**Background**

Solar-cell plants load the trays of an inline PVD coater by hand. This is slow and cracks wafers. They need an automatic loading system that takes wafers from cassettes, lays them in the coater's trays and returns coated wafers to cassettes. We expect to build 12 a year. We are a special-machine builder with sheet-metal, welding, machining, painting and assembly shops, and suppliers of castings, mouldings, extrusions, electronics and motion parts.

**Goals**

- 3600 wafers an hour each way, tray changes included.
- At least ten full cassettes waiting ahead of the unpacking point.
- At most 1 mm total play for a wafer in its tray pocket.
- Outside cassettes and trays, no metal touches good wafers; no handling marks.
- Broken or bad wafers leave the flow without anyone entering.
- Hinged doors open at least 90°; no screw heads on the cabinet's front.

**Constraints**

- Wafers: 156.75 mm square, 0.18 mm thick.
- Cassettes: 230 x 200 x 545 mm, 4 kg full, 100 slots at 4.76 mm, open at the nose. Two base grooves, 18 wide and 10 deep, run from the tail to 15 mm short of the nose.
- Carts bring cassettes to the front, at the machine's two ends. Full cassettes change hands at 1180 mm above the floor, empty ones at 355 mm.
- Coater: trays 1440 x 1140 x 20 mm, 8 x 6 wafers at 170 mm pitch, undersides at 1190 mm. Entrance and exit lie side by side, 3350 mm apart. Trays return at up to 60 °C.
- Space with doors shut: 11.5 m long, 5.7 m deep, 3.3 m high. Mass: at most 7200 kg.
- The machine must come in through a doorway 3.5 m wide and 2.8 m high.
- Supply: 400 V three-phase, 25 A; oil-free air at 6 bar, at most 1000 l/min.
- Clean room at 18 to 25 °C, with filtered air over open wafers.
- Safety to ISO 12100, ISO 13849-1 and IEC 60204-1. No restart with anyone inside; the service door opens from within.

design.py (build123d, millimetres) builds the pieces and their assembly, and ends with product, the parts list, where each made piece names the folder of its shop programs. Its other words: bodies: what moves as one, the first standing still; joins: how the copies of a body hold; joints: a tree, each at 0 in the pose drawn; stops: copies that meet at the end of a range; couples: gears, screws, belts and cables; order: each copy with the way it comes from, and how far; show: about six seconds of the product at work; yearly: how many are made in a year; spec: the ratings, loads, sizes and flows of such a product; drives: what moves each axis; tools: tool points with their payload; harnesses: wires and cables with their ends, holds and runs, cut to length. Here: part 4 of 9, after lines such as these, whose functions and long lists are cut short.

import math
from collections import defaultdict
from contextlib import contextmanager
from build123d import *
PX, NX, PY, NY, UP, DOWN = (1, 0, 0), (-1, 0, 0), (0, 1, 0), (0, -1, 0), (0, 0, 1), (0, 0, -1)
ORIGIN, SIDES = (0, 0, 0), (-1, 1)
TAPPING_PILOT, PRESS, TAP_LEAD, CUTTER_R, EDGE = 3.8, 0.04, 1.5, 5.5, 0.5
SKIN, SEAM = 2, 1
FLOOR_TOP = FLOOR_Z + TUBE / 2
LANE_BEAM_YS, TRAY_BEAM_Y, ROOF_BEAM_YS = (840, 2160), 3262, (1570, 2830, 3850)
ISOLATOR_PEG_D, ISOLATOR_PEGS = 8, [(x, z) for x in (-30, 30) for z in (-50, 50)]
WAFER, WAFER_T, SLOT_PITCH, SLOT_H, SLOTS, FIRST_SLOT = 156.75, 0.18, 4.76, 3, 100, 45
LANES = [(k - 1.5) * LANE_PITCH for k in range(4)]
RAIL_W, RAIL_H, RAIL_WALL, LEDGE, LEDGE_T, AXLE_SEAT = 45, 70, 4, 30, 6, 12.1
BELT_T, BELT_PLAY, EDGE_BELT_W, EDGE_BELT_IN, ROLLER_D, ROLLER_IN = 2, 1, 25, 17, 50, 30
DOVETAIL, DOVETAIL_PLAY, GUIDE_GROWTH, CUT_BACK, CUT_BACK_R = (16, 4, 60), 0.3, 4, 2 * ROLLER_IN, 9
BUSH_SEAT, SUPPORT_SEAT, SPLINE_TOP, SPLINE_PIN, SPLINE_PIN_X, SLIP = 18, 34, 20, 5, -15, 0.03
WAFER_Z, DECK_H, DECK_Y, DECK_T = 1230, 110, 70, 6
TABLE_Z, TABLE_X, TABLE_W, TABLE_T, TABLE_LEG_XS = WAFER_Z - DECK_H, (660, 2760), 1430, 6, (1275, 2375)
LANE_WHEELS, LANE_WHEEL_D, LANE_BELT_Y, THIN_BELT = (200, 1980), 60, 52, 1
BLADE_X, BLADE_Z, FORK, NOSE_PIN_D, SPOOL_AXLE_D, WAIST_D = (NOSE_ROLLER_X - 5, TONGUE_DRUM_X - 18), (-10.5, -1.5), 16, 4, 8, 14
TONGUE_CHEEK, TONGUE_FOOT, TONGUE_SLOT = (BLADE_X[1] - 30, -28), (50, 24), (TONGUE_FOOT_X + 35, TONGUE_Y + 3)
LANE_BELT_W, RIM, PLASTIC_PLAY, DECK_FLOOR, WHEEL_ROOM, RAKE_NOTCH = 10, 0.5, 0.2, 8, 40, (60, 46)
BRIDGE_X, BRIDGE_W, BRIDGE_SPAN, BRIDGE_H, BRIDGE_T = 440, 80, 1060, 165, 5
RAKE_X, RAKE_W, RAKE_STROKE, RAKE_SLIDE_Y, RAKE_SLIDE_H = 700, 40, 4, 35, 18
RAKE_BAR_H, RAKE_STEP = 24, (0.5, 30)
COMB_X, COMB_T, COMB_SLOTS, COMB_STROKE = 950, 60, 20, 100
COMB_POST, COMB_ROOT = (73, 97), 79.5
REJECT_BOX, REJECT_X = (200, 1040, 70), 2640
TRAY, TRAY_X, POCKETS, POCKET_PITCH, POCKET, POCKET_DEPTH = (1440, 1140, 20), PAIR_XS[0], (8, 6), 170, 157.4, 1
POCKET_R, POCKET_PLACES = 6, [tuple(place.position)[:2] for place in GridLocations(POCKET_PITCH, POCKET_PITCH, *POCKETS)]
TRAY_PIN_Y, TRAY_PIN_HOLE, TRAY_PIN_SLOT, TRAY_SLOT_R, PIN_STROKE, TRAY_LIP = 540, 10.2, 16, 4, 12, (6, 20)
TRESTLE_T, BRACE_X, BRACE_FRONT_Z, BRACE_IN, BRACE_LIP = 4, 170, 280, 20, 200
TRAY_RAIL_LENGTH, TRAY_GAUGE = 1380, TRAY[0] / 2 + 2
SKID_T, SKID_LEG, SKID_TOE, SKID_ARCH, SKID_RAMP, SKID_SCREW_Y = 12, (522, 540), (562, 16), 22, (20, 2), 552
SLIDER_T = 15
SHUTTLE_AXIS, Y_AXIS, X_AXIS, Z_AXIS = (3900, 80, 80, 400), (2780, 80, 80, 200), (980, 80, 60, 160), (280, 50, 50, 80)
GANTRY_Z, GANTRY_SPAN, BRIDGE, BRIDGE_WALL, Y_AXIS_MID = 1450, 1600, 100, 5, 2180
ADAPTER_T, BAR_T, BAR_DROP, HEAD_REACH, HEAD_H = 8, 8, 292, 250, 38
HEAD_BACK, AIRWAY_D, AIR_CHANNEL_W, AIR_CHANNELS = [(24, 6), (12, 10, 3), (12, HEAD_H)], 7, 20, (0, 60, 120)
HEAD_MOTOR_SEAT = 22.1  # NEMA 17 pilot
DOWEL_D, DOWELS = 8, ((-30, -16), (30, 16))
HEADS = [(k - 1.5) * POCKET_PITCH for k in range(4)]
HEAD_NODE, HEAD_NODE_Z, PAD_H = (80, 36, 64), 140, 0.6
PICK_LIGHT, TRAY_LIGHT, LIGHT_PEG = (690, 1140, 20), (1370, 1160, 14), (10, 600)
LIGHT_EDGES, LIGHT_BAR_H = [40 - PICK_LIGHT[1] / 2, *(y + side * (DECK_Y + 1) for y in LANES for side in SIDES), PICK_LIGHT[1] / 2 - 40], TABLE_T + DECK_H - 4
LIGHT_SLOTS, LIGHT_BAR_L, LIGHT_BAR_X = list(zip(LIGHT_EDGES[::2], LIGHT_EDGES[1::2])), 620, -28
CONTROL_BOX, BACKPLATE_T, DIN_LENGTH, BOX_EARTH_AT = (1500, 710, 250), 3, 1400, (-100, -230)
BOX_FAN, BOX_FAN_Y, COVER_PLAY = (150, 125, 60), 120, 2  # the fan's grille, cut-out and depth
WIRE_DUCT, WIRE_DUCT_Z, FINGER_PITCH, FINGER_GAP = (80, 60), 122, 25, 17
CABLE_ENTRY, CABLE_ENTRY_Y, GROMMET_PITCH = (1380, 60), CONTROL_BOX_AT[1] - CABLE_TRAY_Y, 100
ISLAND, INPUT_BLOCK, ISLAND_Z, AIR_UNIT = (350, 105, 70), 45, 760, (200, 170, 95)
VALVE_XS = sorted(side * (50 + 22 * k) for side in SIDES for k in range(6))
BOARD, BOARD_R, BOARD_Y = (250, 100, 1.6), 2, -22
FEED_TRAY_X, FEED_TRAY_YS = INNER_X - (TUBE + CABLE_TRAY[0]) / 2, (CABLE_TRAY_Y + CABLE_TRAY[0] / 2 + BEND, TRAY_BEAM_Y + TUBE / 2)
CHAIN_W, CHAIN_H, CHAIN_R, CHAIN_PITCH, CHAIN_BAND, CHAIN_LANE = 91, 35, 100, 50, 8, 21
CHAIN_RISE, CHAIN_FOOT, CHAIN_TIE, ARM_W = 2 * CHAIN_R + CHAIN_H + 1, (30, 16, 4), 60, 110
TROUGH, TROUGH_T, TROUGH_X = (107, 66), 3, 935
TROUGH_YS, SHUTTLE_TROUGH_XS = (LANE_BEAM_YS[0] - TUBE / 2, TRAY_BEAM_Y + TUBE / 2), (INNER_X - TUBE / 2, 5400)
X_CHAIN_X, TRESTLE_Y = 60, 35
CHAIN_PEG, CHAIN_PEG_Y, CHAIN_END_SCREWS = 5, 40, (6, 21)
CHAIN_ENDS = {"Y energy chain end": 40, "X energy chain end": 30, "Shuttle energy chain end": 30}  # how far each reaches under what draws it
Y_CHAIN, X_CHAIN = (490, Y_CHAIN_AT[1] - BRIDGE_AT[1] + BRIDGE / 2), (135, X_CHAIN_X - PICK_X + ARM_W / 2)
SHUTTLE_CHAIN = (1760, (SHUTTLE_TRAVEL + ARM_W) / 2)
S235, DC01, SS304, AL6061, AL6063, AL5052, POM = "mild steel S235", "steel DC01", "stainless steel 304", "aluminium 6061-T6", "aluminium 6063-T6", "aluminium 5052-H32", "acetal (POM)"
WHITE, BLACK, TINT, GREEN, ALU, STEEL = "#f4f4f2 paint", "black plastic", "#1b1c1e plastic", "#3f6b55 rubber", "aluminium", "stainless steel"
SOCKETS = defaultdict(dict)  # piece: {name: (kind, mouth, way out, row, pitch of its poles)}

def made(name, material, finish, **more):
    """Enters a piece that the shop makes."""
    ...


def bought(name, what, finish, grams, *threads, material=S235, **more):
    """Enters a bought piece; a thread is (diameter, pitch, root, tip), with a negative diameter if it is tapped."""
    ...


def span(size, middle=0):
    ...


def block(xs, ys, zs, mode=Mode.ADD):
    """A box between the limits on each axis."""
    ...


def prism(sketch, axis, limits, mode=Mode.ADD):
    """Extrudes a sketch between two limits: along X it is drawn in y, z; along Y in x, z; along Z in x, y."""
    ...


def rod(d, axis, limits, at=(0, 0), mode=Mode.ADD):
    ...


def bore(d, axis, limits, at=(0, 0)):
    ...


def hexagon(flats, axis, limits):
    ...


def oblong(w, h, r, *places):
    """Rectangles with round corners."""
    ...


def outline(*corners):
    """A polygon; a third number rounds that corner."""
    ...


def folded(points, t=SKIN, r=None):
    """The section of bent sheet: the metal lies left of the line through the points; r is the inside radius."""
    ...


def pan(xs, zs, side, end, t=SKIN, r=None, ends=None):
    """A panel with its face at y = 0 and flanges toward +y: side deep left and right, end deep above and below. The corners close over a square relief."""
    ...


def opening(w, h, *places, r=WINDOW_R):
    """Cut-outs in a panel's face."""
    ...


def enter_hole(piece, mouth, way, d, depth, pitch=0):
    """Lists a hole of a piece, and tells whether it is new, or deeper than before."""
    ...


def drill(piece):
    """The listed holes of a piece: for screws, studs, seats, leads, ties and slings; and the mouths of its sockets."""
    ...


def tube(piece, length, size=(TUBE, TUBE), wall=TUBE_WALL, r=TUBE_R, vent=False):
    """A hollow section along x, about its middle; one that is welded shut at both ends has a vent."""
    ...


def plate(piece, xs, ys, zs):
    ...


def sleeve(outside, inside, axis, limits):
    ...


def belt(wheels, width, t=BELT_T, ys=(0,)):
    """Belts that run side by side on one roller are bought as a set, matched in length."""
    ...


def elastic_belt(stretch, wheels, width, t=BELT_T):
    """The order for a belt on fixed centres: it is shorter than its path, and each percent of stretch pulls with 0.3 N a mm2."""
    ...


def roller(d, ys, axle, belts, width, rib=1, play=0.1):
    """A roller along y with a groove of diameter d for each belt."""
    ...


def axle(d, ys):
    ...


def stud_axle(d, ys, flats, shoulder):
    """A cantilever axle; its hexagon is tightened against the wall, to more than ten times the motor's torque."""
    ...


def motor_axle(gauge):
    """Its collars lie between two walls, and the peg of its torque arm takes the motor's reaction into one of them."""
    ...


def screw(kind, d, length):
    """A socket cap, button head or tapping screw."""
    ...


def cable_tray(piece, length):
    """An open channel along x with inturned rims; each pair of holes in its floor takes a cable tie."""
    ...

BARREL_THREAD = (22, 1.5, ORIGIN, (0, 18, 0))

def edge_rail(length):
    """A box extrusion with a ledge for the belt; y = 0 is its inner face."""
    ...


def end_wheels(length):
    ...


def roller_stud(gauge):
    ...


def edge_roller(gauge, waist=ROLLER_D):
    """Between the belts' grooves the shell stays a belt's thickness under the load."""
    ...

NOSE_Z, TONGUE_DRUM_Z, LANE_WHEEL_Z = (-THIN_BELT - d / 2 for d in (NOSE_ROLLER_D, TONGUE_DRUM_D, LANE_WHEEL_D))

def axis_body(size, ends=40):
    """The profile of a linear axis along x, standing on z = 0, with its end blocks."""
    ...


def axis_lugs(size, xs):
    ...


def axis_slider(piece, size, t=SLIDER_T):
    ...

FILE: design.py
@made("Lane deck", AL6063, ALU)
def make_lane_deck():
    """A box extrusion, opened for the wheels, the tongue and the centring rakes; the tongue's leads leave by the side."""
    (x0, x1), inside, top = LANE_WHEELS, DECK_Y - DECK_T, -THIN_BELT
    xs, web = (x0 - 20, x1 + 20), (top - DECK_T, top)
    enter_hole("Lane deck", (x0, -DECK_Y, LANE_WHEEL_Z), PY, SPOOL_AXLE_D, 2 * DECK_Y)
    with BuildPart() as p:
        block(xs, span(2 * DECK_Y), (-DECK_H, top))
        block(xs, span(2 * inside), (DECK_FLOOR - DECK_H, web[0]), Mode.SUBTRACT)
        prism(oblong(2 * WHEEL_ROOM, 2 * inside, CUT_BACK_R, (x0, 0), (x1, 0)), "Z", web, Mode.SUBTRACT)
        prism(oblong(2 * (TONGUE_SLOT[0] - x0), 2 * TONGUE_SLOT[1], CUT_BACK_R, (x0, 0)), "Z", web, Mode.SUBTRACT)
        block(span(RAKE_NOTCH[0], RAKE_X), span(2 * DECK_Y), (-DECK_H, RAKE_NOTCH[1] - DECK_H), Mode.SUBTRACT)
        drill("Lane deck")
    return p.part


LANE_ROLLER_YS = span(2 * (DECK_Y - DECK_T) - 0.6)


@made("Lane spool", POM, "white plastic")
def make_lane_spool():
    """Two pulleys on a waist, over which the tongue passes."""
    with BuildPart() as p:
        add(roller(LANE_WHEEL_D, LANE_ROLLER_YS, SPOOL_AXLE_D, span(2 * LANE_BELT_Y), LANE_BELT_W, RIM, PLASTIC_PLAY))
        add(sleeve(LANE_WHEEL_D + 2, WAIST_D, "Y", span(2 * TONGUE_SLOT[1])), mode=Mode.SUBTRACT)
    return p.part


@bought("Spool axle", "ground stainless shaft 8 x7, 140 long", STEEL, 55, material=SS304)
def make_spool_axle():
    return axle(SPOOL_AXLE_D + PRESS, span(2 * DECK_Y))


LANE_MOTOR = "cantilever drum motor 60 x 116 with encoder, 24 V 20 W"
LANE_DRUM_YS = span(2 * (LANE_BELT_Y + 6))


@bought("Lane motor axle", LANE_MOTOR, STEEL, 110, (12, 1.25, (0, DECK_Y - DECK_T, 0), (0, DECK_Y - 0.5, 0)))
def make_lane_motor_axle():
    return stud_axle(12, (LANE_DRUM_YS[0], DECK_Y - 0.5), 19, (LANE_DRUM_YS[1] + 0.5, DECK_Y - DECK_T))


@bought("Lane motor roller", LANE_MOTOR, STEEL, 840)
def make_lane_motor_roller():
    return roller(LANE_WHEEL_D, LANE_DRUM_YS, 12, span(2 * LANE_BELT_Y), LANE_BELT_W, RIM)


LANE_BELT = ([(x, LANE_WHEEL_Z, LANE_WHEEL_D / 2) for x in LANE_WHEELS], LANE_BELT_W, THIN_BELT)


@bought("Lane belt", elastic_belt(3, *LANE_BELT) + ", matched pair", "#4f8fd0 rubber", 90, material="rubber PU")
def make_lane_belt():
    return belt(*LANE_BELT, ys=span(2 * LANE_BELT_Y))


@made("Sensor bridge", AL5052, ALU)
def make_sensor_bridge():
    y = BRIDGE_SPAN / 2
    with BuildPart() as p:
        prism(folded([(-y - 40, 0), (-y, 0), (-y, BRIDGE_H), (y, BRIDGE_H), (y, 0), (y + 40, 0)], BRIDGE_T, 8), "X", span(BRIDGE_W))
        drill("Sensor bridge")
    return p.part


RAKE_SLIDE, RAKE_AXIS = "air cylinder with slide table, bore 12, stroke 4", (60, 20, RAKE_SLIDE_H - 8, 44)


@bought("Rake slide", RAKE_SLIDE, ALU, 70, material=AL6061)
def make_rake_slide():
    with BuildPart() as p:
        axis_body(RAKE_AXIS, 6)
        drill("Rake slide")
    return p.part


@bought("Rake slider", RAKE_SLIDE, STEEL, 45)
def make_rake_slider():
    return axis_slider("Rake slider", RAKE_AXIS, 8)


@made("Centring rake", POM, "white plastic")
def make_centring_rake():
    """One finger for each lane on a bar of half the width, so that two rakes pass each other. z = 0 is its slide's top."""
    top, face, finger, y = DECK_H - RAKE_SLIDE_H + 6, WAFER / 2 + 0.125 + RAKE_STROKE, 12, RAKE_SLIDE_Y
    fingers = [corner for v in reversed(LANES) for corner in
               ((v + face + finger, RAKE_BAR_H, CUTTER_R), (v + face + finger, top), (v + face, top), (v + face, RAKE_BAR_H, CUTTER_R))][1:-1]
    sole = [(fingers[-1][0], 2), (y - 32, 2, CUTTER_R), (y - 22, 0), (y + 22, 0), (y + 32, 2, CUTTER_R), (fingers[0][0], 2)]
    with BuildPart() as p:
        prism(outline(*sole, *fingers), "X", span(RAKE_W))
        block((-RAKE_W / 2, RAKE_STEP[0]), span(TABLE_W), (0, RAKE_STEP[1]), Mode.SUBTRACT)
        drill("Centring rake")
    return p.part


COMB_SLIDER_Z = -DECK_H - TABLE_T - (Z_AXIS[0] + COMB_STROKE) / 2


def comb_outline():
    """A pair of posts for each lane, on a back that stays under the table."""
    back, reach = -DECK_H - TABLE_T - COMB_STROKE - 4, LANES[-1] + COMB_POST[1]
    edges = sorted((y + side * off for y in LANES for side in SIDES for off in COMB_POST), reverse=True)
    posts = [corner for a, b in zip(edges[::2], edges[1::2]) for corner in ((a, back, CUT_BACK_R), (a, 5), (b, 5), (b, back, CUT_BACK_R))][1:-1]
    return outline((-reach, back - 40), (-60, COMB_SLIDER_Z - 40), (60, COMB_SLIDER_Z - 40), (reach, back - 40), *posts)


@made("Buffer comb", POM, "white plastic")
def make_buffer_comb():
    with BuildPart() as p:
        prism(comb_outline(), "X", span(COMB_T))
        with Locations(*((0, y, -k * SLOT_PITCH) for y in LANES for k in range(COMB_SLOTS))):
            Box(COMB_T, 2 * COMB_ROOT, SLOT_H, mode=Mode.SUBTRACT)
        drill("Buffer comb")
    return p.part


@bought("Flange screw M6x70", "socket screw M6 x 70 with a captive washer of 18, for plastics", "zinc steel", 20, (6, 1, (0, 0, -46), (0, 0, -70)))
def make_flange_screw():
    with BuildPart() as p:
        with Locations((0, 0, 1.6)):
            add(screw("Cap", 6, 71.6))
        rod(18, "Z", (0, 1.6))
    return p.part


@made("Reject box", SS304, STEEL)
def make_reject_box():
    with BuildPart() as p:
        pan(span(REJECT_BOX[0]), span(REJECT_BOX[1]), REJECT_BOX[2], REJECT_BOX[2])
        drill("Reject box")
    return p.part


# ---------------------------------------------------------------- pieces: gantries and cameras

Y_UNIT, X_UNIT = "belt axis 80, stroke 2500, with 750 W servo and 5:1 gear", "ball screw axis 80, stroke 740, lead 20, with 400 W servo"
Z_UNIT = "ball screw axis 50, stroke 120, lead 10, with braked 200 W servo and two dowels 8 in its slider"
Y_LUGS, X_LUGS = [y - Y_AXIS_MID for y in (LANE_BEAM_YS[0], TRAY_BEAM_Y)], span(X_AXIS[0] - 200)


def upright_gearmotor(x, z):
    rod(78, "Z", (z, z + 90), (x, 0))
    prism(oblong(80, 80, 10, (x, 0)), "Z", (z + 90, z + 230))
    block((x - 72, x - 40), span(24), (z + 190, z + 220))


@bought("Y axis", Y_UNIT, ALU, 29000, material=AL6063)
def make_y_axis():
    with BuildPart() as p:
        axis_body(Y_AXIS)
        axis_lugs(Y_AXIS, Y_LUGS)
        upright_gearmotor(40 - Y_AXIS[0] / 2, Y_AXIS[2])
        drill("Y axis")
    return p.part


@bought("Y slider", Y_UNIT, "black paint", 1800, material=AL6061)
def make_y_slider():
    return axis_slider("Y slider", Y_AXIS)


@made("Bridge", AL6063, ALU)
def make_bridge():
    return tube("Bridge", 2 * TROUGH_X + ARM_W, (BRIDGE, BRIDGE), BRIDGE_WALL)


@bought("X axis", X_UNIT, ALU, 9500, material=AL6063)
def make_x_axis():
    with BuildPart() as p:
        axis_body(X_AXIS)
        prism(oblong(56, 56, 8, (0, 31)), "X", (X_AXIS[0] / 2, X_AXIS[0] / 2 + 170))
        drill("X axis")
    return p.part


@bought("X slider", X_UNIT, "black paint", 1100, material=AL6061)
def make_x_slider():
    return axis_slider("X slider", X_AXIS)


@made("Axis adapter", AL5052, ALU)
def make_axis_adapter():
    """It takes the z axis; its mast is folded back over the bridge, and draws the x chain."""
    (x, y), arm, top = (X_AXIS[3] / 2, X_AXIS[1] / 2), ARM_W / 2, BRIDGE / 2 + CHAIN_RISE
    tip = -SLIDER_T - X_AXIS[2] - BRIDGE
    with BuildPart() as p:
        prism(outline((-x, -y, 4), (x, -y, 4), (x, y), (arm, 2 * y), (-arm, 2 * y), (-x, y)), "Z", (0, ADAPTER_T))
        prism(folded([(2 * y, 0), (top, 0), (top, tip)], ADAPTER_T, 12), "X", span(ARM_W))
        drill("Axis adapter")
    return p.part


@bought("Z axis", Z_UNIT, ALU, 2900, material=AL6063)
def make_z_axis():
    with BuildPart() as p:
        axis_body(Z_AXIS)
        axis_lugs(Z_AXIS, [0])
        prism(oblong(46, 46, 6, (0, 25)), "X", (Z_AXIS[0] / 2, Z_AXIS[0] / 2 + 150))
        drill("Z axis")
    return p.part


@bought("Z slider", Z_UNIT, "black paint", 350, material=AL6061)
def make_z_slider():
    """The dowels keep the gripper bar or the buffer comb level to 0.25 in 500."""
    slider, face = axis_slider("Z slider", Z_AXIS), Z_AXIS[2] + SLIDER_T
    with BuildPart() as p:
        add(slider)
        for at in DOWELS:
            rod(DOWEL_D - SLIP, "Z", (face, face + DOWEL_D), at)
        chamfer(p.edges().group_by(Axis.Z)[-1], EDGE)
    return p.part


BAR_REACH = HEAD_REACH - BRIDGE / 2 - X_AXIS[2] - ADAPTER_T - Z_AXIS[2] - 2 * SLIDER_T


@made("Gripper bar", AL5052, ALU)
def make_gripper_bar():
    """A hanger with a folded shelf for four heads; z = 0 is the shelf's underside, y = 0 the heads' line."""
    half, top = HEADS[-1] + 30, BAR_DROP + Z_AXIS[3]
    for x in HEADS:
        enter_hole("Gripper bar", (x, 0, 0), UP, HEAD_MOTOR_SEAT, BAR_T)
    with BuildPart() as p:
        prism(folded([(-30, 0), (BAR_REACH, 0), (BAR_REACH, 60)], BAR_T, 12), "X", span(2 * half))
        prism(outline((-half, 60), (half, 60), (70, 130, 40), (50, top), (-50, top), (-70, 130, 40)), "Y", (BAR_REACH - BAR_T, BAR_REACH))
        drill("Gripper bar")
    return p.part


TURN_MOTOR, TURN_SHAFT = "hollow-shaft stepper NEMA 17 with driver and push-in fitting for 6 mm hose, 24 V 0.3 N m", 26


@bought("Head motor", TURN_MOTOR, "black paint", 300)
def make_head_motor():
    with BuildPart() as p:
        block(span(42), span(42), (0, 48))
        chamfer(p.edges().filter_by(Axis.Z), 3)
        rod(22, "Z", (-2, 0))
        bore(8.1, "Z", (-2, 48))
        drill("Head motor")
    return p.part


@bought("Head shaft", TURN_MOTOR, STEEL, 24, (8, 1, (0, 0, 12 - TURN_SHAFT), (0, 0, -TURN_SHAFT)))
def make_head_shaft():
    with BuildPart() as p:
        rod(8, "Z", (-TURN_SHAFT, 52))
        hexagon(13, "Z", (12 - TURN_SHAFT, 17 - TURN_SHAFT))  # the head is tightened against this shoulder
        rod(12, "Z", (52, 68))
        bore(4, "Z", (-TURN_SHAFT, 54))
        bore(6, "Z", (54, 68))
    return p.part


@made("Bernoulli head", "PEEK", "#b9a98c plastic")
def make_bernoulli_head():
    """100 l/min come down the stem and spread in the shallow channels between face and wafer. They suck with 0.9 N, against 0.25 N of viscous push
    and 0.09 N from the jet. A wafer weighs 0.1 N: it is lifted from 0.6 below, and the six pads hold it against 13 m/s2."""
    rim = HEAD_BACK[0][0]
    with BuildPart() as p:
        section = outline((AIRWAY_D / 2, -PAD_H), (rim, -PAD_H), *HEAD_BACK, (AIRWAY_D / 2, HEAD_H))
        revolve(Plane.XZ * section, Axis.Z)
        with BuildSketch():
            for angle in AIR_CHANNELS:
                Rectangle(3 * rim, AIR_CHANNEL_W, rotation=angle)
        extrude(amount=-PAD_H, mode=Mode.SUBTRACT)
        drill("Bernoulli head")
    return p.part


@bought("Camera", "20-megapixel camera with C-mount lens, ring light and M16 stud with lock nut, power over Ethernet, 18 W", "black paint", 520, (16, 1, ORIGIN, (0, 0, 8)), material=AL6061)
def make_camera():
    """It is turned until its picture lies square, and locked by the nut."""
    with BuildPart() as p:
        rod(16, "Z", (-12, 8))
        hexagon(30, "Z", (-8, 0))
        block(span(44), span(44), (-72, -12))
        rod(38, "Z", (-125, -72))
        rod(78, "Z", (-145, -125))
        bore(30, "Z", (-145, -120))
        drill("Camera")
    return p.part


# ---------------------------------------------------------------- pieces: trays, shuttle and control boxes

def tray_rail(piece):
    """Its lip guides the tray's edge."""
    with BuildPart() as p:
        edge_rail(TRAY_RAIL_LENGTH)
        block(span(TRAY_RAIL_LENGTH), (0, TRAY_LIP[0]), (-BELT_T, TRAY_LIP[1]))
        drill(piece)
    return p.part


@made("Tray rail", AL6063, ALU)
def make_tray_rail():
    return tray_rail("Tray rail")


@made("Tray rail far", AL6063, ALU)
def make_tray_rail_far():
    return tray_rail("Tray rail far")


TRAY_MOTOR, TRAY_IDLER = "motor roller 50 x 1438 with torque arm, 24 V 70 W", "idler roller 50 x 1438 with sealed bearings"


@bought("Tray motor axle", TRAY_MOTOR, STEEL, 1300)
def make_tray_motor_axle():
    return motor_axle(TRAY_GAUGE)


@bought("Tray motor roller", TRAY_MOTOR, STEEL, 3700)
def make_tray_motor_roller():
    return edge_roller(TRAY_GAUGE)


@bought("Tray idler axle", TRAY_IDLER, STEEL, 1300, roller_stud(TRAY_GAUGE))
def make_tray_idler_axle():
    return axle(12, span(2 * TRAY_GAUGE + 16))


@bought("Tray idler roller", TRAY_IDLER, STEEL, 2700)
def make_tray_idler_roller():
    return edge_roller(TRAY_GAUGE)


TRAY_BELT = (end_wheels(TRAY_RAIL_LENGTH), EDGE_BELT_W)


@bought("Tray belt", elastic_belt(6, *TRAY_BELT) + ", matched pair", GREEN, 330, material="rubber PU")
def make_tray_belt():
    return belt(*TRAY_BELT, ys=span(2 * (TRAY_GAUGE - EDGE_BELT_IN)))


@made("Tray", "aluminium 5083", ALU)
def make_tray():
    """Open pockets for 156.75 wafers, each with a narrow ledge. On its edge belts and a station's skid the pockets under the four heads lie level within 0.15.
    The front pin locates it in a hole; the rear one lies in a slot, since the tray is 1 longer when it comes back at 60 C."""
    enter_hole("Tray", (0, -TRAY_PIN_Y, TRAY[2]), DOWN, TRAY_PIN_HOLE, TRAY[2])
    with BuildPart() as p:
        prism(oblong(*TRAY[:2], 20), "Z", (0, TRAY[2]))
        prism(oblong(POCKET, POCKET, POCKET_R, *POCKET_PLACES), "Z", (TRAY[2] - POCKET_DEPTH, TRAY[2]), Mode.SUBTRACT)
        prism(oblong(POCKET - 3, POCKET - 3, 16, *POCKET_PLACES), "Z", (0, TRAY[2]), Mode.SUBTRACT)
        prism(oblong(TRAY_PIN_HOLE, TRAY_PIN_SLOT, TRAY_SLOT_R, (0, TRAY_PIN_Y)), "Z", (0, TRAY[2]), Mode.SUBTRACT)
        drill("Tray")
    return p.part


def skid_outline(stock=0):
    """A bridge over the backlight, with a ramp at each end; stock is what is ground off its top and its soles."""
    (inner, outer), (tip, toe), top = SKID_LEG, SKID_TOE, RAIL_H + stock
    half = [(inner, SKID_ARCH, 6), (inner, -stock), (tip, -stock), (tip, toe), (outer, toe, 4), (outer, RAIL_H - SKID_RAMP[1]),
            (outer - SKID_RAMP[0] * (1 + stock / SKID_RAMP[1]), top)]
    return outline(*half, *((-y, *rest) for y, *rest in reversed(half)))


@made("Tray skid", SS304, "#3a3c3e paint")
def make_tray_skid():
    """Level with the belts, it carries the tray by the web next to the middle one, and shades no pocket. Its top is coated with PTFE."""
    with BuildPart() as p:
        prism(skid_outline(), "X", span(SKID_T))
        drill("Tray skid")
    return p.part


PIN_CYLINDER = "locating pin cylinder, bore 20, stroke 12, with end switch"


@bought("Pin cylinder", PIN_CYLINDER, ALU, 140, (16, 1.5, ORIGIN, (0, 0, -10)), material=AL6061)
def make_pin_cylinder():
    with BuildPart() as p:
        rod(32, "Z", (0, 52))
        rod(16, "Z", (-10, 0))
        bore(10.1, "Z", (20, 52))
        drill("Pin cylinder")
    return p.part


@bought("Locating pin", PIN_CYLINDER, STEEL, 30)
def make_locating_pin():
    with BuildPart() as p:
        rod(10, "Z", (20, RAIL_H - 4))
        chamfer(p.edges().sort_by(Axis.Z)[-1], 3)
    return p.part


@bought("Tray stop", "urethane-sleeved stop post 24 x 80, M8", "black rubber", 120, (8, 1.25, ORIGIN, (0, 0, -10)))
def make_tray_stop():
    with BuildPart() as p:
        rod(24, "Z", (0, 80))
        rod(8, "Z", (-10, 0))
    return p.part


SHUTTLE_UNIT = "belt axis 80, stroke 3420, with 750 W servo and 10:1 gear"
SHUTTLE_LUG, TRESTLE_H = SHUTTLE_AXIS[0] / 2 + 110, TABLE_Z - FLOOR_TOP - SHUTTLE_AXIS[2] - SLIDER_T


@bought("Shuttle axis", SHUTTLE_UNIT, ALU, 39000, material=AL6063)
def make_shuttle_axis():
    end = SHUTTLE_AXIS[0] / 2
    with BuildPart() as p:
        axis_body(SHUTTLE_AXIS)
        block(span(2 * SHUTTLE_LUG + 40), span(SHUTTLE_AXIS[1]), (0, 10))
        block((-end - 90, -end), span(SHUTTLE_AXIS[1]), (0, SHUTTLE_AXIS[2]))
        prism(oblong(78, 78, 10, (-end - 45, 41)), "Y", (-260, 0))
        drill("Shuttle axis")
    return p.part


@bought("Shuttle slider", SHUTTLE_UNIT, "black paint", 3200, material=AL6061)
def make_shuttle_slider():
    return axis_slider("Shuttle slider", SHUTTLE_AXIS)


@made("Trestle", S235, WHITE)
def make_trestle():
    """A folded web that spreads from the shuttle's slider to the two tray rails."""
    low, wide, y = SHUTTLE_AXIS[3] / 2, TRAY_GAUGE + RAIL_W, TRESTLE_Y
    with BuildPart() as p:
        prism(folded([(-y, 0), (y, 0), (y, 40)], TRESTLE_T), "X", span(2 * low))
        prism(folded([(y, TRESTLE_H - 80), (y, TRESTLE_H), (-y, TRESTLE_H)], TRESTLE_T), "X", span(2 * wide))
        prism(outline((-low, 40), (low, 40), (wide, TRESTLE_H - 80), (-wide, TRESTLE_H - 80)), "Y", (y - TRESTLE_T, y))
        prism(oblong(2 * BRACE_X - 100, TRESTLE_H - 320, 40, (0, TRESTLE_H / 2)), "Y", (y - TRESTLE_T, y), Mode.SUBTRACT)
        for side in SIDES:
            window = [(BRACE_X + 60, 330), (wide - 250, TRESTLE_H - 160), (BRACE_X + 60, TRESTLE_H - 160)]
            prism(outline(*((side * x, z, 30) for x, z in window[::side])), "Y", (y - TRESTLE_T, y), Mode.SUBTRACT)
        drill("Trestle")
    return p.part


@made("Trestle brace", S235, WHITE)
def make_trestle_brace():
    """A roof and a deep web that brace the two trestles; the web rises toward the front, over the energy chain."""
    length, top = 2 * TRAY_PIN_Y - TRESTLE_T, TRESTLE_H - BRACE_IN
    with BuildPart() as p:
        prism(folded([(BRACE_X, BRACE_IN), (BRACE_X, top), (-BRACE_X, top), (-BRACE_X, top - BRACE_LIP)]), "Y", (0, length))
        prism(outline((0, BRACE_IN), (length - 100, BRACE_IN), (0, BRACE_FRONT_Z)), "X", span(2 * BRACE_X), Mode.SUBTRACT)
    return p.part


@made("Control box", DC01, "light grey paint")
def make_control_box():
    w, h, deep = CONTROL_BOX
    with BuildPart() as p:
        pan(span(w), span(h), deep, deep)
        prism(oblong(*CABLE_ENTRY, 4, (0, CABLE_ENTRY_Y)), "Z", (-h / 2, SKIN - h / 2), Mode.SUBTRACT)
        prism(oblong(BOX_FAN[1], BOX_FAN[1], 2, (0, BOX_FAN_Y)), "Z", (h / 2 - SKIN, h / 2), Mode.SUBTRACT)
        drill("Control box")
    return p.part


@bought("Box fan", "snap-in filter fan 150 x 150, 160 m3/h blowing free, 24 V 10 W", "light grey plastic", 600, material="ABS V0")
def make_box_fan():
    """It blows 100 m3/h down over the drives and out by the cover's slots: with 480 W lost in the box, its air is 10 K over the room's."""
    (grille, hole, deep), w = BOX_FAN, BOX_FAN[1] - 0.4
    with BuildPart() as p:
        prism(oblong(grille, grille, 6), "Z", (0, 6))
        prism(oblong(hole, 6, 2, *((0, 12 * k) for k in range(-5, 6))), "Z", (3, 6), Mode.SUBTRACT)
        prism(oblong(w, w, 3), "Z", (-deep, 0))
        add(sleeve(96, 40, "Z", (-deep, 4)), mode=Mode.SUBTRACT)
        for side in SIDES:
            prism(outline((side * w / 2, -SKIN), (side * (w / 2 + 0.8), -SKIN), (side * w / 2, -10)), "Y", span(40))
            block((side * (w / 2 - 1.5), side * (w / 2 - 3.5)), span(w), (-deep, 2), Mode.SUBTRACT)
    return p.part


def cable_entry(piece):
    """z = 0 is the top of the box's floor. Each grommet grips its bundle; the spare ones are blind."""
    w, deep = (size - 0.4 for size in CABLE_ENTRY)
    with BuildPart() as p:
        prism(oblong(w + 16, deep + 16, 8), "Z", (0, 5))
        prism(oblong(w, deep, 4), "Z", (-8, 0))
        for y in span(deep):
            out = math.copysign(1, y)
            prism(outline((y, -SKIN), (y + 0.8 * out, -SKIN), (y, -8)), "X", span(w - 40))
            block(span(w), (y - 1.5 * out, y - 3.5 * out), (-8, 2), Mode.SUBTRACT)
        with Locations((0, 0, 5)), GridLocations(GROMMET_PITCH, 0, 14, 1):
            Box(44, 44, 2, mode=Mode.SUBTRACT)
        drill(piece)
    return p.part


ENTRY = "snap-in cable entry frame 1380 x 60 with fourteen places for split grommets"


@bought("Cable entry", ENTRY, "grey plastic", 1100, material="PA6")
def make_cable_entry():
    return cable_entry("Cable entry")


@bought("Cable entry right", ENTRY, "grey plastic", 1100, material="PA6")
def make_cable_entry_right():
    return cable_entry("Cable entry right")


@made("Control box cover", DC01, "light grey paint")
def make_control_box_cover():
    with BuildPart() as p:
        pan(span(CONTROL_BOX[0] + 2 * SKIN + COVER_PLAY), span(CONTROL_BOX[1] + 2 * SKIN + COVER_PLAY, -COVER_PLAY / 2), 30, 30)
        opening(80, 6, *((side * x, z + 14 * k) for x, z in ((600, 230), (250, -230)) for side in SIDES for k in range(-4, 5)), r=2.5)
        drill("Control box cover")
    return p.part


@made("Backplate", "galvanised steel DX51D", "zinc steel")
def make_backplate():
    return plate("Backplate", span(CONTROL_BOX[0] - 80), (-BACKPLATE_T, 0), span(CONTROL_BOX[1] - 50))


@bought("DIN rail", "top-hat rail 35 x 7.5 x 1400, EN 60715", "zinc steel", 490, material=DC01)
def make_din_rail():
    with BuildPart() as p:
        prism(folded([(-6.5, -17.5), (-6.5, -13.5), (0, -13.5), (0, 13.5), (-6.5, 13.5), (-6.5, 17.5)], 1, 0.8), "X", span(DIN_LENGTH))
    return p.part


DEVICES = {"Breakers": (234, 90, 76), "Contactor": (45, 85, 105), "Safety relay": (100, 100, 90), "Power supply": (126, 125, 140),
           "Controller": (120, 100, 90), "Vision computer": (76, 200, 90), "Servo drive": (240, 200, 150), "Terminals": (300, 60, 55)}


def rail_clips(w):
    """Two catches for the top-hat rail of EN 60715."""
    for side in SIDES:
        prism(outline((-7.5, side * 17.5), (-6.5, side * 17.5), (-6.5, side * 16.9), (-4, side * 17.7), (-4, side * 19), (-7.5, side * 19)), "X", span(w))


def rail_device(piece, modules):
    """A housing of so many modules that snaps onto the rail; its terminals and sockets look up and down."""
    w, h, deep = DEVICES[piece]
    with BuildPart() as p:
        block(span(w), (12 - deep, -7.5), span(h))
        prism(oblong(w / modules - 1, h - 32, 1, *(((k + 0.5 - modules / 2) * w / modules, 0) for k in range(modules))), "Y", (-deep, 12 - deep))
        rail_clips(w)
        drill(piece)
    return p.part


@bought("Breakers", "circuit breakers on a comb busbar, 400 V: main 25 A, drives 16 A, supply 6 A, fans 6 A", "light grey plastic", 1400, material="PA6")
def make_breakers():
    return rail_device("Breakers", 13)


@bought("Contactor", "safety contactor, 4 poles, 40 A, with mirror contact, coil 24 V", "dark grey plastic", 550, material="PA6")
def make_contactor():
    return rail_device("Contactor", 1)


@bought("Safety relay", "two-channel safety controller, 24 V", "yellow plastic", 520, material="PA6")
def make_safety_relay():
    return rail_device("Safety relay", 4)


@bought("Power supply", "power supply 400 V to 24 V with outputs of 25 A for controls and 40 A for motors, and a fan tap fused at 2 A", ALU, 2600, material="PA6")
def make_power_supply():
    return rail_device("Power supply", 1)


@bought("Controller", "motion PLC with fieldbus and input and output slices, 24 V 30 W", "dark grey plastic", 700, material="PA6")
def make_controller():
    return rail_device("Controller", 8)


@bought("Vision computer", "fanless vision computer of 90 W with 60 W for cameras and 90 W for lights, 24 V 240 W", "black paint", 2400, material="PA6")
def make_vision_computer():
    return rail_device("Vision computer", 1)


@bought("Servo drive", "six-axis servo amplifier with safe torque off and M17 hybrid motor sockets, 400 V 3.2 kW", BLACK, 4200, material="PA6")
def make_servo_drive():
    return rail_device("Servo drive", 6)


@bought("Terminals", "terminal strip with earth and fuse terminals", "grey plastic", 600, material="PA6")
def make_terminals():
    return rail_device("Terminals", 12)


def valves():
    w, deep, h = ISLAND
    block(span(w), span(deep), (0, h - 12))
    prism(oblong(20, deep - 10, 2, *((x, 0) for x in VALVE_XS)), "Z", (h - 12, h))
    for y in span(deep - 35):
        bore(11, "Z", (10, h), (0, y))


@bought("Valve island", "valve island, 24 ports, with silencer, fieldbus, 24 V 20 W", ALU, 2300, material="PA6")
def make_valve_island():
    with BuildPart() as p:
        valves()
        drill("Valve island")
    return p.part


@bought("Main valve island", "valve island, 24 ports, with two-channel safety exhaust valve, pressure switch and 16 sensor inputs, fieldbus, 24 V 20 W", ALU, 3300, material="PA6")
def make_main_valve_island():
    """When the contactors drop, the exhaust valve vents its own cylinders and those of the end module; the grippers' outlet lies before it, and stays on."""
    w, deep, h = ISLAND
    with BuildPart() as p:
        block(span(w + 2 * INPUT_BLOCK), span(deep), (0, h - 12))
        valves()
        prism(oblong(70, 44, 4), "Z", (h - 12, h + 20))
        rod(24, "Z", (h + 20, h + 55))
        drill("Main valve island")
    return p.part


AIR_PORT = (AIR_UNIT[0] / 2, -AIR_UNIT[2] / 2, 0)


@bought("Air service unit", "filter, lockable dump valve and regulator G1/2, 6 bar, with rear outlets", "#3a6fb0 plastic", 1900,
        (-20.955, 1.814, AIR_PORT, (AIR_PORT[0] - 14, *AIR_PORT[1:])), material="aluminium A380")
def make_air_service_unit():
    """It hangs outside the rear wall, under the main switch, so that both are locked off at one place."""
    w, h, deep = AIR_UNIT
    with BuildPart() as p:
        block(span(w), (-deep, 0), span(70))
        for x in (-w / 3, 0, w / 3):
            rod(44, "Z", (35, h / 2), (x, -deep / 2))
        rod(48, "Z", (-h / 2 - 30, -35), (w / 3, -deep / 2))
        bore(20.955, "X", (w / 2 - 16, w / 2), AIR_PORT[1:])  # G1/2 to ISO 228
        drill("Air service unit")
    return p.part


@bought("Isolator", "enclosed lockable main switch, 3 poles, 400 V 32 A, with M25 inlet gland, brass nipple and four locating pegs", "red plastic", 480, BARREL_THREAD, material="PA6")
def make_isolator():
    """The plant's cable comes in from below; the switched cable goes on through the gland in the nipple. The pegs take the torque: 5 N m are 22 N on each."""
    with BuildPart() as p:
        prism(oblong(90, 130, 6), "Y", (-45, 0))
        rod(66, "Y", (-48, -45))
        prism(oblong(14, 58, 5), "Y", (-65, -48))
        with BuildSketch(Plane.XY.offset(-65)), Locations((0, -24)):
            RegularPolygon(16, 6, major_radius=False)
        extrude(amount=-28)
        bore(17, "Z", (-93, -65), (0, -24))
        rod(22, "Y", (0, 18))
        for at in ISOLATOR_PEGS:
            rod(ISOLATOR_PEG_D, "Y", (0, 3 * SKIN), at)
        bore(16, "Y", (15.5, 18))
    return p.part


@bought("Coater socket", "panel socket M23, 12 poles, for the coater's signals and safety chain", "chrome", 70, BARREL_THREAD, material="brass C360")
def make_coater_socket():
    with BuildPart() as p:
        rod(28, "Y", (-4, 0))
        rod(23, "Y", (-22, -4))
        rod(22, "Y", (0, 18))
        bore(18, "Y", (-22, -10))
    return p.part


@bought("Wire duct", "self-adhesive slotted wiring duct 60 x 80 x 1400 with lid", "grey plastic", 750, material="PVC")
def make_wire_duct():
    deep, h = WIRE_DUCT
    with BuildPart() as p:
        block(span(DIN_LENGTH), (-deep, 0), span(h))
        block(span(DIN_LENGTH), (2 - deep, -2), span(h - 4), Mode.SUBTRACT)
        with Locations((0, -deep / 2 - 4, 0)), GridLocations(FINGER_PITCH, 0, DIN_LENGTH // FINGER_PITCH - 1, 1):
            Box(FINGER_GAP, deep - 12, h, mode=Mode.SUBTRACT)
    return p.part


@bought("Board carrier", "top-hat rail carrier for a board 250 x 100", "#4f8a4a plastic", 150, material="PA6")
def make_board_carrier():
    """The board lies on a ledge all round, under a barb on each long wall."""
    w, h, t = BOARD
    face = BOARD_Y - t
    with BuildPart() as p:
        block(span(w + 4), (face - 3, -7.5), span(h + 3.4))
        block(span(w - 3), (face - 3, -10), span(h - 3), Mode.SUBTRACT)
        block(span(w + 0.4), (face - 3, BOARD_Y), span(h + 0.4), Mode.SUBTRACT)
        for side in SIDES:
            prism(outline((face, side * (h / 2 + 0.2)), (face, side * (h / 2 - 0.6)), (face - 3, side * (h / 2 + 0.2))), "X", span(w - 40))
        rail_clips(w)
    return p.part


@made("Lane board", "FR4", "green")
def make_lane_board():
    """It fuses and commands fourteen motor rollers and reads the four wafer sensors."""
    with BuildPart() as p:
        prism(oblong(*BOARD[:2], BOARD_R), "Z", (0, BOARD[2]))
    return p.part


# ---------------------------------------------------------------- pieces: cable ways, chains, lights and the gripper's valves

@made("Feed tray", DC01, WHITE)
def make_feed_tray():
    return cable_tray("Feed tray", FEED_TRAY_YS[1] - FEED_TRAY_YS[0])


def trough(piece, limits):
    """It guides an energy chain's lower strand; z = 0 is the top of its floor."""
    (w, h), t = TROUGH, TROUGH_T
    with BuildPart() as p:
        prism(folded([(-w / 2, h - t), (-w / 2, -t), (w / 2, -t), (w / 2, h - t)], t, t), "X", span(limits[1] - limits[0]))
        drill(piece)
    return p.part


@made("Gantry chain tray", S235, WHITE)
def make_gantry_chain_tray():
    return trough("Gantry chain tray", TROUGH_YS)


@made("Shuttle chain tray", S235, WHITE)
def make_shuttle_chain_tray():
    return trough("Shuttle chain tray", SHUTTLE_TROUGH_XS)


@made("Towing arm", S235, WHITE)
def make_towing_arm():
    return plate("Towing arm", span(ARM_W), (0, TROUGH[0]), (0, TRESTLE_T))


def energy_chain(piece, bend, end):
    """Two bands of links with their crossbars, from the fixed end at the origin round the bend and back; a peg under each band takes its pull."""
    middle, turn = CHAIN_R + CHAIN_H / 2, math.pi * CHAIN_R

    def station(run):
        """A place on the chain's middle line, with its y toward the inside."""
        angle = 180 * min(max(run - bend, 0), turn) / turn
        return Pos(bend, middle) * Rot(0, 0, angle) * Pos(min(run - bend, 0) + max(run - bend - turn, 0), -CHAIN_R)

    links = [k * CHAIN_PITCH for k in range(1, int((2 * bend - end + turn) // CHAIN_PITCH))]
    with BuildSketch() as band:
        with Locations((bend, middle)):
            Circle(middle)
            Circle(middle - CHAIN_H, mode=Mode.SUBTRACT)
            Rectangle(middle, 2 * middle, align=(Align.MAX, Align.CENTER), mode=Mode.SUBTRACT)
        for x, z in ((0, 0), (end, 2 * CHAIN_R)):
            with Locations((x, z)):
                Rectangle(bend - x, CHAIN_H, align=Align.MIN)
        with Locations(*(station(run) * Pos(0, y) for run in links for y in span(CHAIN_H))):
            Rectangle(2, CHAIN_H / 2, mode=Mode.SUBTRACT)
    with BuildSketch() as bars, Locations(*(station(run + CHAIN_PITCH / 2) * Pos(0, CHAIN_H / 2 - 3) for run in [0, *links])):
        Rectangle(16, 4)
    long, wide, t = CHAIN_FOOT
    with BuildPart() as p:
        for side in SIDES:
            prism(band.sketch, "Y", (side * CHAIN_W / 2, side * (CHAIN_W / 2 - CHAIN_BAND)))
            block((-long, 0), (side * CHAIN_W / 2, side * (CHAIN_PEG_Y - CHAIN_PEG)), (0, wide))
            rod(CHAIN_PEG, "Z", (-TROUGH_T, 0), (-long / 2, side * CHAIN_PEG_Y))
        prism(bars.sketch, "Y", span(CHAIN_W - CHAIN_BAND))
        block((-long, long), span(wide), (0, t))
        block((0, long), span(t), (0, CHAIN_H - 3))
        drill(piece)
    return p.part


def chain_end(piece):
    """The moving end's bracket: its cheeks lie in the last link, and the cables pass on both sides of the rib that takes its two screws. z = 0 is its seat."""
    y, (long, wide, t), deep = CHAIN_W / 2 - CHAIN_BAND - 0.05, CHAIN_FOOT, CHAIN_H - 6
    tip = -CHAIN_ENDS[piece]
    with BuildPart() as p:
        block((tip, 0), span(2 * y), (-deep, t - deep))
        block((tip, 0), span(wide - t), (-deep, 0))
        for side in SIDES:
            prism(outline((tip, -deep), (long, -deep, 12), (long, -1, 12), (0, -1), (0, 0), (tip, 0)), "Y", (side * y, side * (y - 3)))
        drill(piece)
    return p.part


CHAIN = "energy chain 75 x 30, radius 100, {} links, with end brackets and divider"


@bought("Y energy chain", CHAIN.format(29), BLACK, 1150, material="PA6")
def make_y_energy_chain():
    return energy_chain("Y energy chain", *Y_CHAIN)


@bought("X energy chain", CHAIN.format(16), BLACK, 650, material="PA6")
def make_x_energy_chain():
    return energy_chain("X energy chain", *X_CHAIN)


@bought("Shuttle energy chain", CHAIN.format(42), BLACK, 1700, material="PA6")
def make_shuttle_energy_chain():
    return energy_chain("Shuttle energy chain", *SHUTTLE_CHAIN)


@bought("Y energy chain end", CHAIN.format(29), "zinc steel", 160)
def make_y_energy_chain_end():
    return chain_end("Y energy chain end")


@bought("X energy chain end", CHAIN.format(16), "zinc steel", 160)
def make_x_energy_chain_end():
    return chain_end("X energy chain end")


@bought("Shuttle energy chain end", CHAIN.format(42), "zinc steel", 160)
def make_shuttle_energy_chain_end():
    return chain_end("Shuttle energy chain end")

@bought("Pick backlight", "LED backlight 690 x 1140 with five raised diffusers, 24 V 30 W", "white plastic", 11500, material="acrylic")
def make_pick_backlight():
    """The diffusers rise between the decks to 4 under the wafers, so that on every lane the camera sees both side edges and two corners or more."""
    w, deep, t = PICK_LIGHT
    with BuildPart() as p:
        prism(oblong(w, deep, 5), "Z", (-t, 0))
        for a, b in LIGHT_SLOTS:
            prism(oblong(LIGHT_BAR_L, b - a - 1, 8, (LIGHT_BAR_X, (a + b) / 2)), "Z", (0, LIGHT_BAR_H))
        for y in span(deep - 24):
            bore(11, "Z", (-t, -10), (0, y))
        drill("Pick backlight")
    return p.part


@bought("Tray backlight", "flat LED backlight 1370 x 1160 in an aluminium frame with two locating pegs, 24 V 45 W", "white plastic", 12000, material="acrylic")
def make_tray_backlight():
    """It is notched for the locating pins and the skid, and lifts off its pegs to be cleaned of fragments."""
    w, deep, t = TRAY_LIGHT
    with BuildPart() as p:
        prism(oblong(w, deep, 5), "Z", (0, t))
        prism(oblong(2 * POCKET_PITCH + 40, 130, 10, *((0, y) for y in span(deep))), "Z", (0, t), Mode.SUBTRACT)
        for side in SIDES:
            rod(LIGHT_PEG[0], "Z", (-TABLE_T, 0), (side * LIGHT_PEG[1], side * TRAY_PIN_Y))
        drill("Tray backlight")
    return p.part


@bought("Head node", "fieldbus node with regulator, four air valves metered to 100 l/min and four stepper ports, 24 V 8 W", ALU, 260, material="PA6")
def make_head_node():
    w, deep, h = HEAD_NODE
    with BuildPart() as p:
        prism(oblong(w, h, 3), "Y", (-deep, 0))
        rod(5, "Y", (0, 4), (0, 20))
        bore(11, "Y", (-deep, -10))
        drill("Head node")
    return p.part


# ---------------------------------------------------------------- sockets of the bought units

def socket(piece, name, kind, mouth, out, row=None, pitch=5):
    """Enters a socket (M12 5), a hose fitting (fitting 6), a row of terminals (ferrule 3) or the place of a lead, with the holes that show it."""
    family, *sizes = kind.split()
    row = row or (PY if out[0] or family == "pluggable" else PX)
    SOCKETS[piece][name] = (kind, mouth, out, row, pitch)
    inward, poles = tuple(-v for v in out), int(sizes[0]) if family == "ferrule" else 1
    size = (min(pitch - 1, 6), 8) if family == "ferrule" else (int(sizes[0]), 2.5) if family == "fitting" and sizes else None
    for k in range(poles if size else 0):
        enter_hole(piece, tuple(v + along * pitch * (k - (poles - 1) / 2) for v, along in zip(mouth, row)), inward, *size)


def socket_row(piece, middle, out, pitch, kinds):
    """Sockets {name: kind} side by side along x."""
    for k, (name, kind) in enumerate(kinds.items()):
        socket(piece, name, kind, (middle[0] + pitch * (k - (len(kinds) - 1) / 2), *middle[1:]), out)


def numbered(name, count, kind):
    return {f"{name} {k + 1}": kind for k in range(count)}


def cabinet_sockets():
    def face(piece, out, y, x=0):
        return x, y, out[2] * DEVICES[piece][1] / 2

    def row(piece, out, y, pitch, kinds, x=0):
        socket_row(piece, face(piece, out, y, x), out, pitch, kinds)

    def terminals(piece, out, y, *blocks):
        for name, poles, x, pitch in blocks:
            socket(piece, name, f"ferrule {poles}", face(piece, out, y, x), out, pitch=pitch)

    def plugs(**poles):
        return {name.replace("_", " "): f"pluggable 3.81 {count}" for name, count in poles.items()}

    inside = [("feed", 4, 6), ("fans", 2, 5), ("supply", 3, 8), ("motor return", 1, 8), ("motors", 1, 8), ("drive earth", 1, 6),
              *((f"24 V {k}", poles, 5) for k, poles in enumerate((3, 3, 3, 4, 3), 1)), ("board", 5, 4.5)]
    terminals("Terminals", UP, -25, *((name, poles, FINGER_PITCH * (k - 5.5), pitch) for k, (name, poles, pitch) in enumerate(inside)))
    terminals("Terminals", DOWN, -25, ("mains", 5, -120, 8), ("link", 5, -70, 8), ("fan 1", 3, -30, 5), ("fan 2", 3, 0, 5),
              ("box earth", 1, 30, 8), ("frame earth", 1, 55, 8), ("end earth", 1, 80, 8), ("wall earth", 1, 97, 8), ("end module", 4, 120, 6))
    terminals("Breakers", DOWN, -52, ("feed", 4, -75, 16), ("drives", 3, 0, 16), ("supply", 3, 50, 16), ("fans", 2, 100, 16))
    for out, side in ((UP, "line"), (DOWN, "load")):
        terminals("Contactor", out, -25, (side, 3, 0, 12))
        terminals("Contactor", out, -45, (side + " 24 V", 1, 0, 12))
    terminals("Contactor", DOWN, -65, ("coil", 4, 0, 8))
    terminals("Power supply", DOWN, -55, ("fan", 2, -50, 5), ("mains", 3, -25, 8), ("out", 3, 0, 8), ("motor return", 1, 25, 8), ("motors", 1, 50, 8))
    terminals("Servo drive", UP, -65, ("mains", 3, -100, 8), ("earth", 1, -75, 8), ("24 V", 3, -50, 5), ("torque off", 3, -25, 5), ("earth on", 1, 75, 8), ("mains on", 3, 100, 8))
    row("Servo drive", UP, -65, FINGER_PITCH, {"bus": "RJ45", "bus on": "RJ45"}, FINGER_PITCH / 2)
    row("Servo drive", DOWN, -120, 40, numbered("axis", 6, "M17 8"))  # hybrid sockets for 630 V, with the encoder's pair in a screened insert
    row("Safety relay", UP, -30, FINGER_PITCH, {"24 V": "ferrule 3", **numbered("torque off", 2, "ferrule 3")})
    row("Safety relay", UP, -65, FINGER_PITCH, {**numbered("contactor", 2, "ferrule 4"), "bus": "RJ45"})
    row("Safety relay", DOWN, -52, 12, plugs(end_module=8, link=8, coater=12), -30)
    row("Safety relay", DOWN, -66, 12, plugs(stop_1=4, stop_2=4, guard_1=5, guard_2=5, guard_3=5), 18)
    row("Safety relay", DOWN, -42, 12, plugs(stop_3=4, scanner=5))
    row("Controller", UP, -30, FINGER_PITCH, {"24 V": "ferrule 4", "board": "ferrule 3"})
    row("Controller", UP, -65, FINGER_PITCH, dict.fromkeys(("drives", "safety", "vision"), "RJ45"), FINGER_PITCH / 2)
    row("Controller", DOWN, -55, 14.5, {"link": "RJ45", **plugs(valves=5, end_module=5, heads=5, tower=4, wall_lamp=4), "screen": "RJ45"})
    row("Vision computer", UP, -65, FINGER_PITCH, {"24 V": "ferrule 3", "bus": "RJ45"})
    row("Vision computer", DOWN, -60, 14.5, {**numbered("camera", 3, "RJ45"), **plugs(light_1=2, light_2=2)})
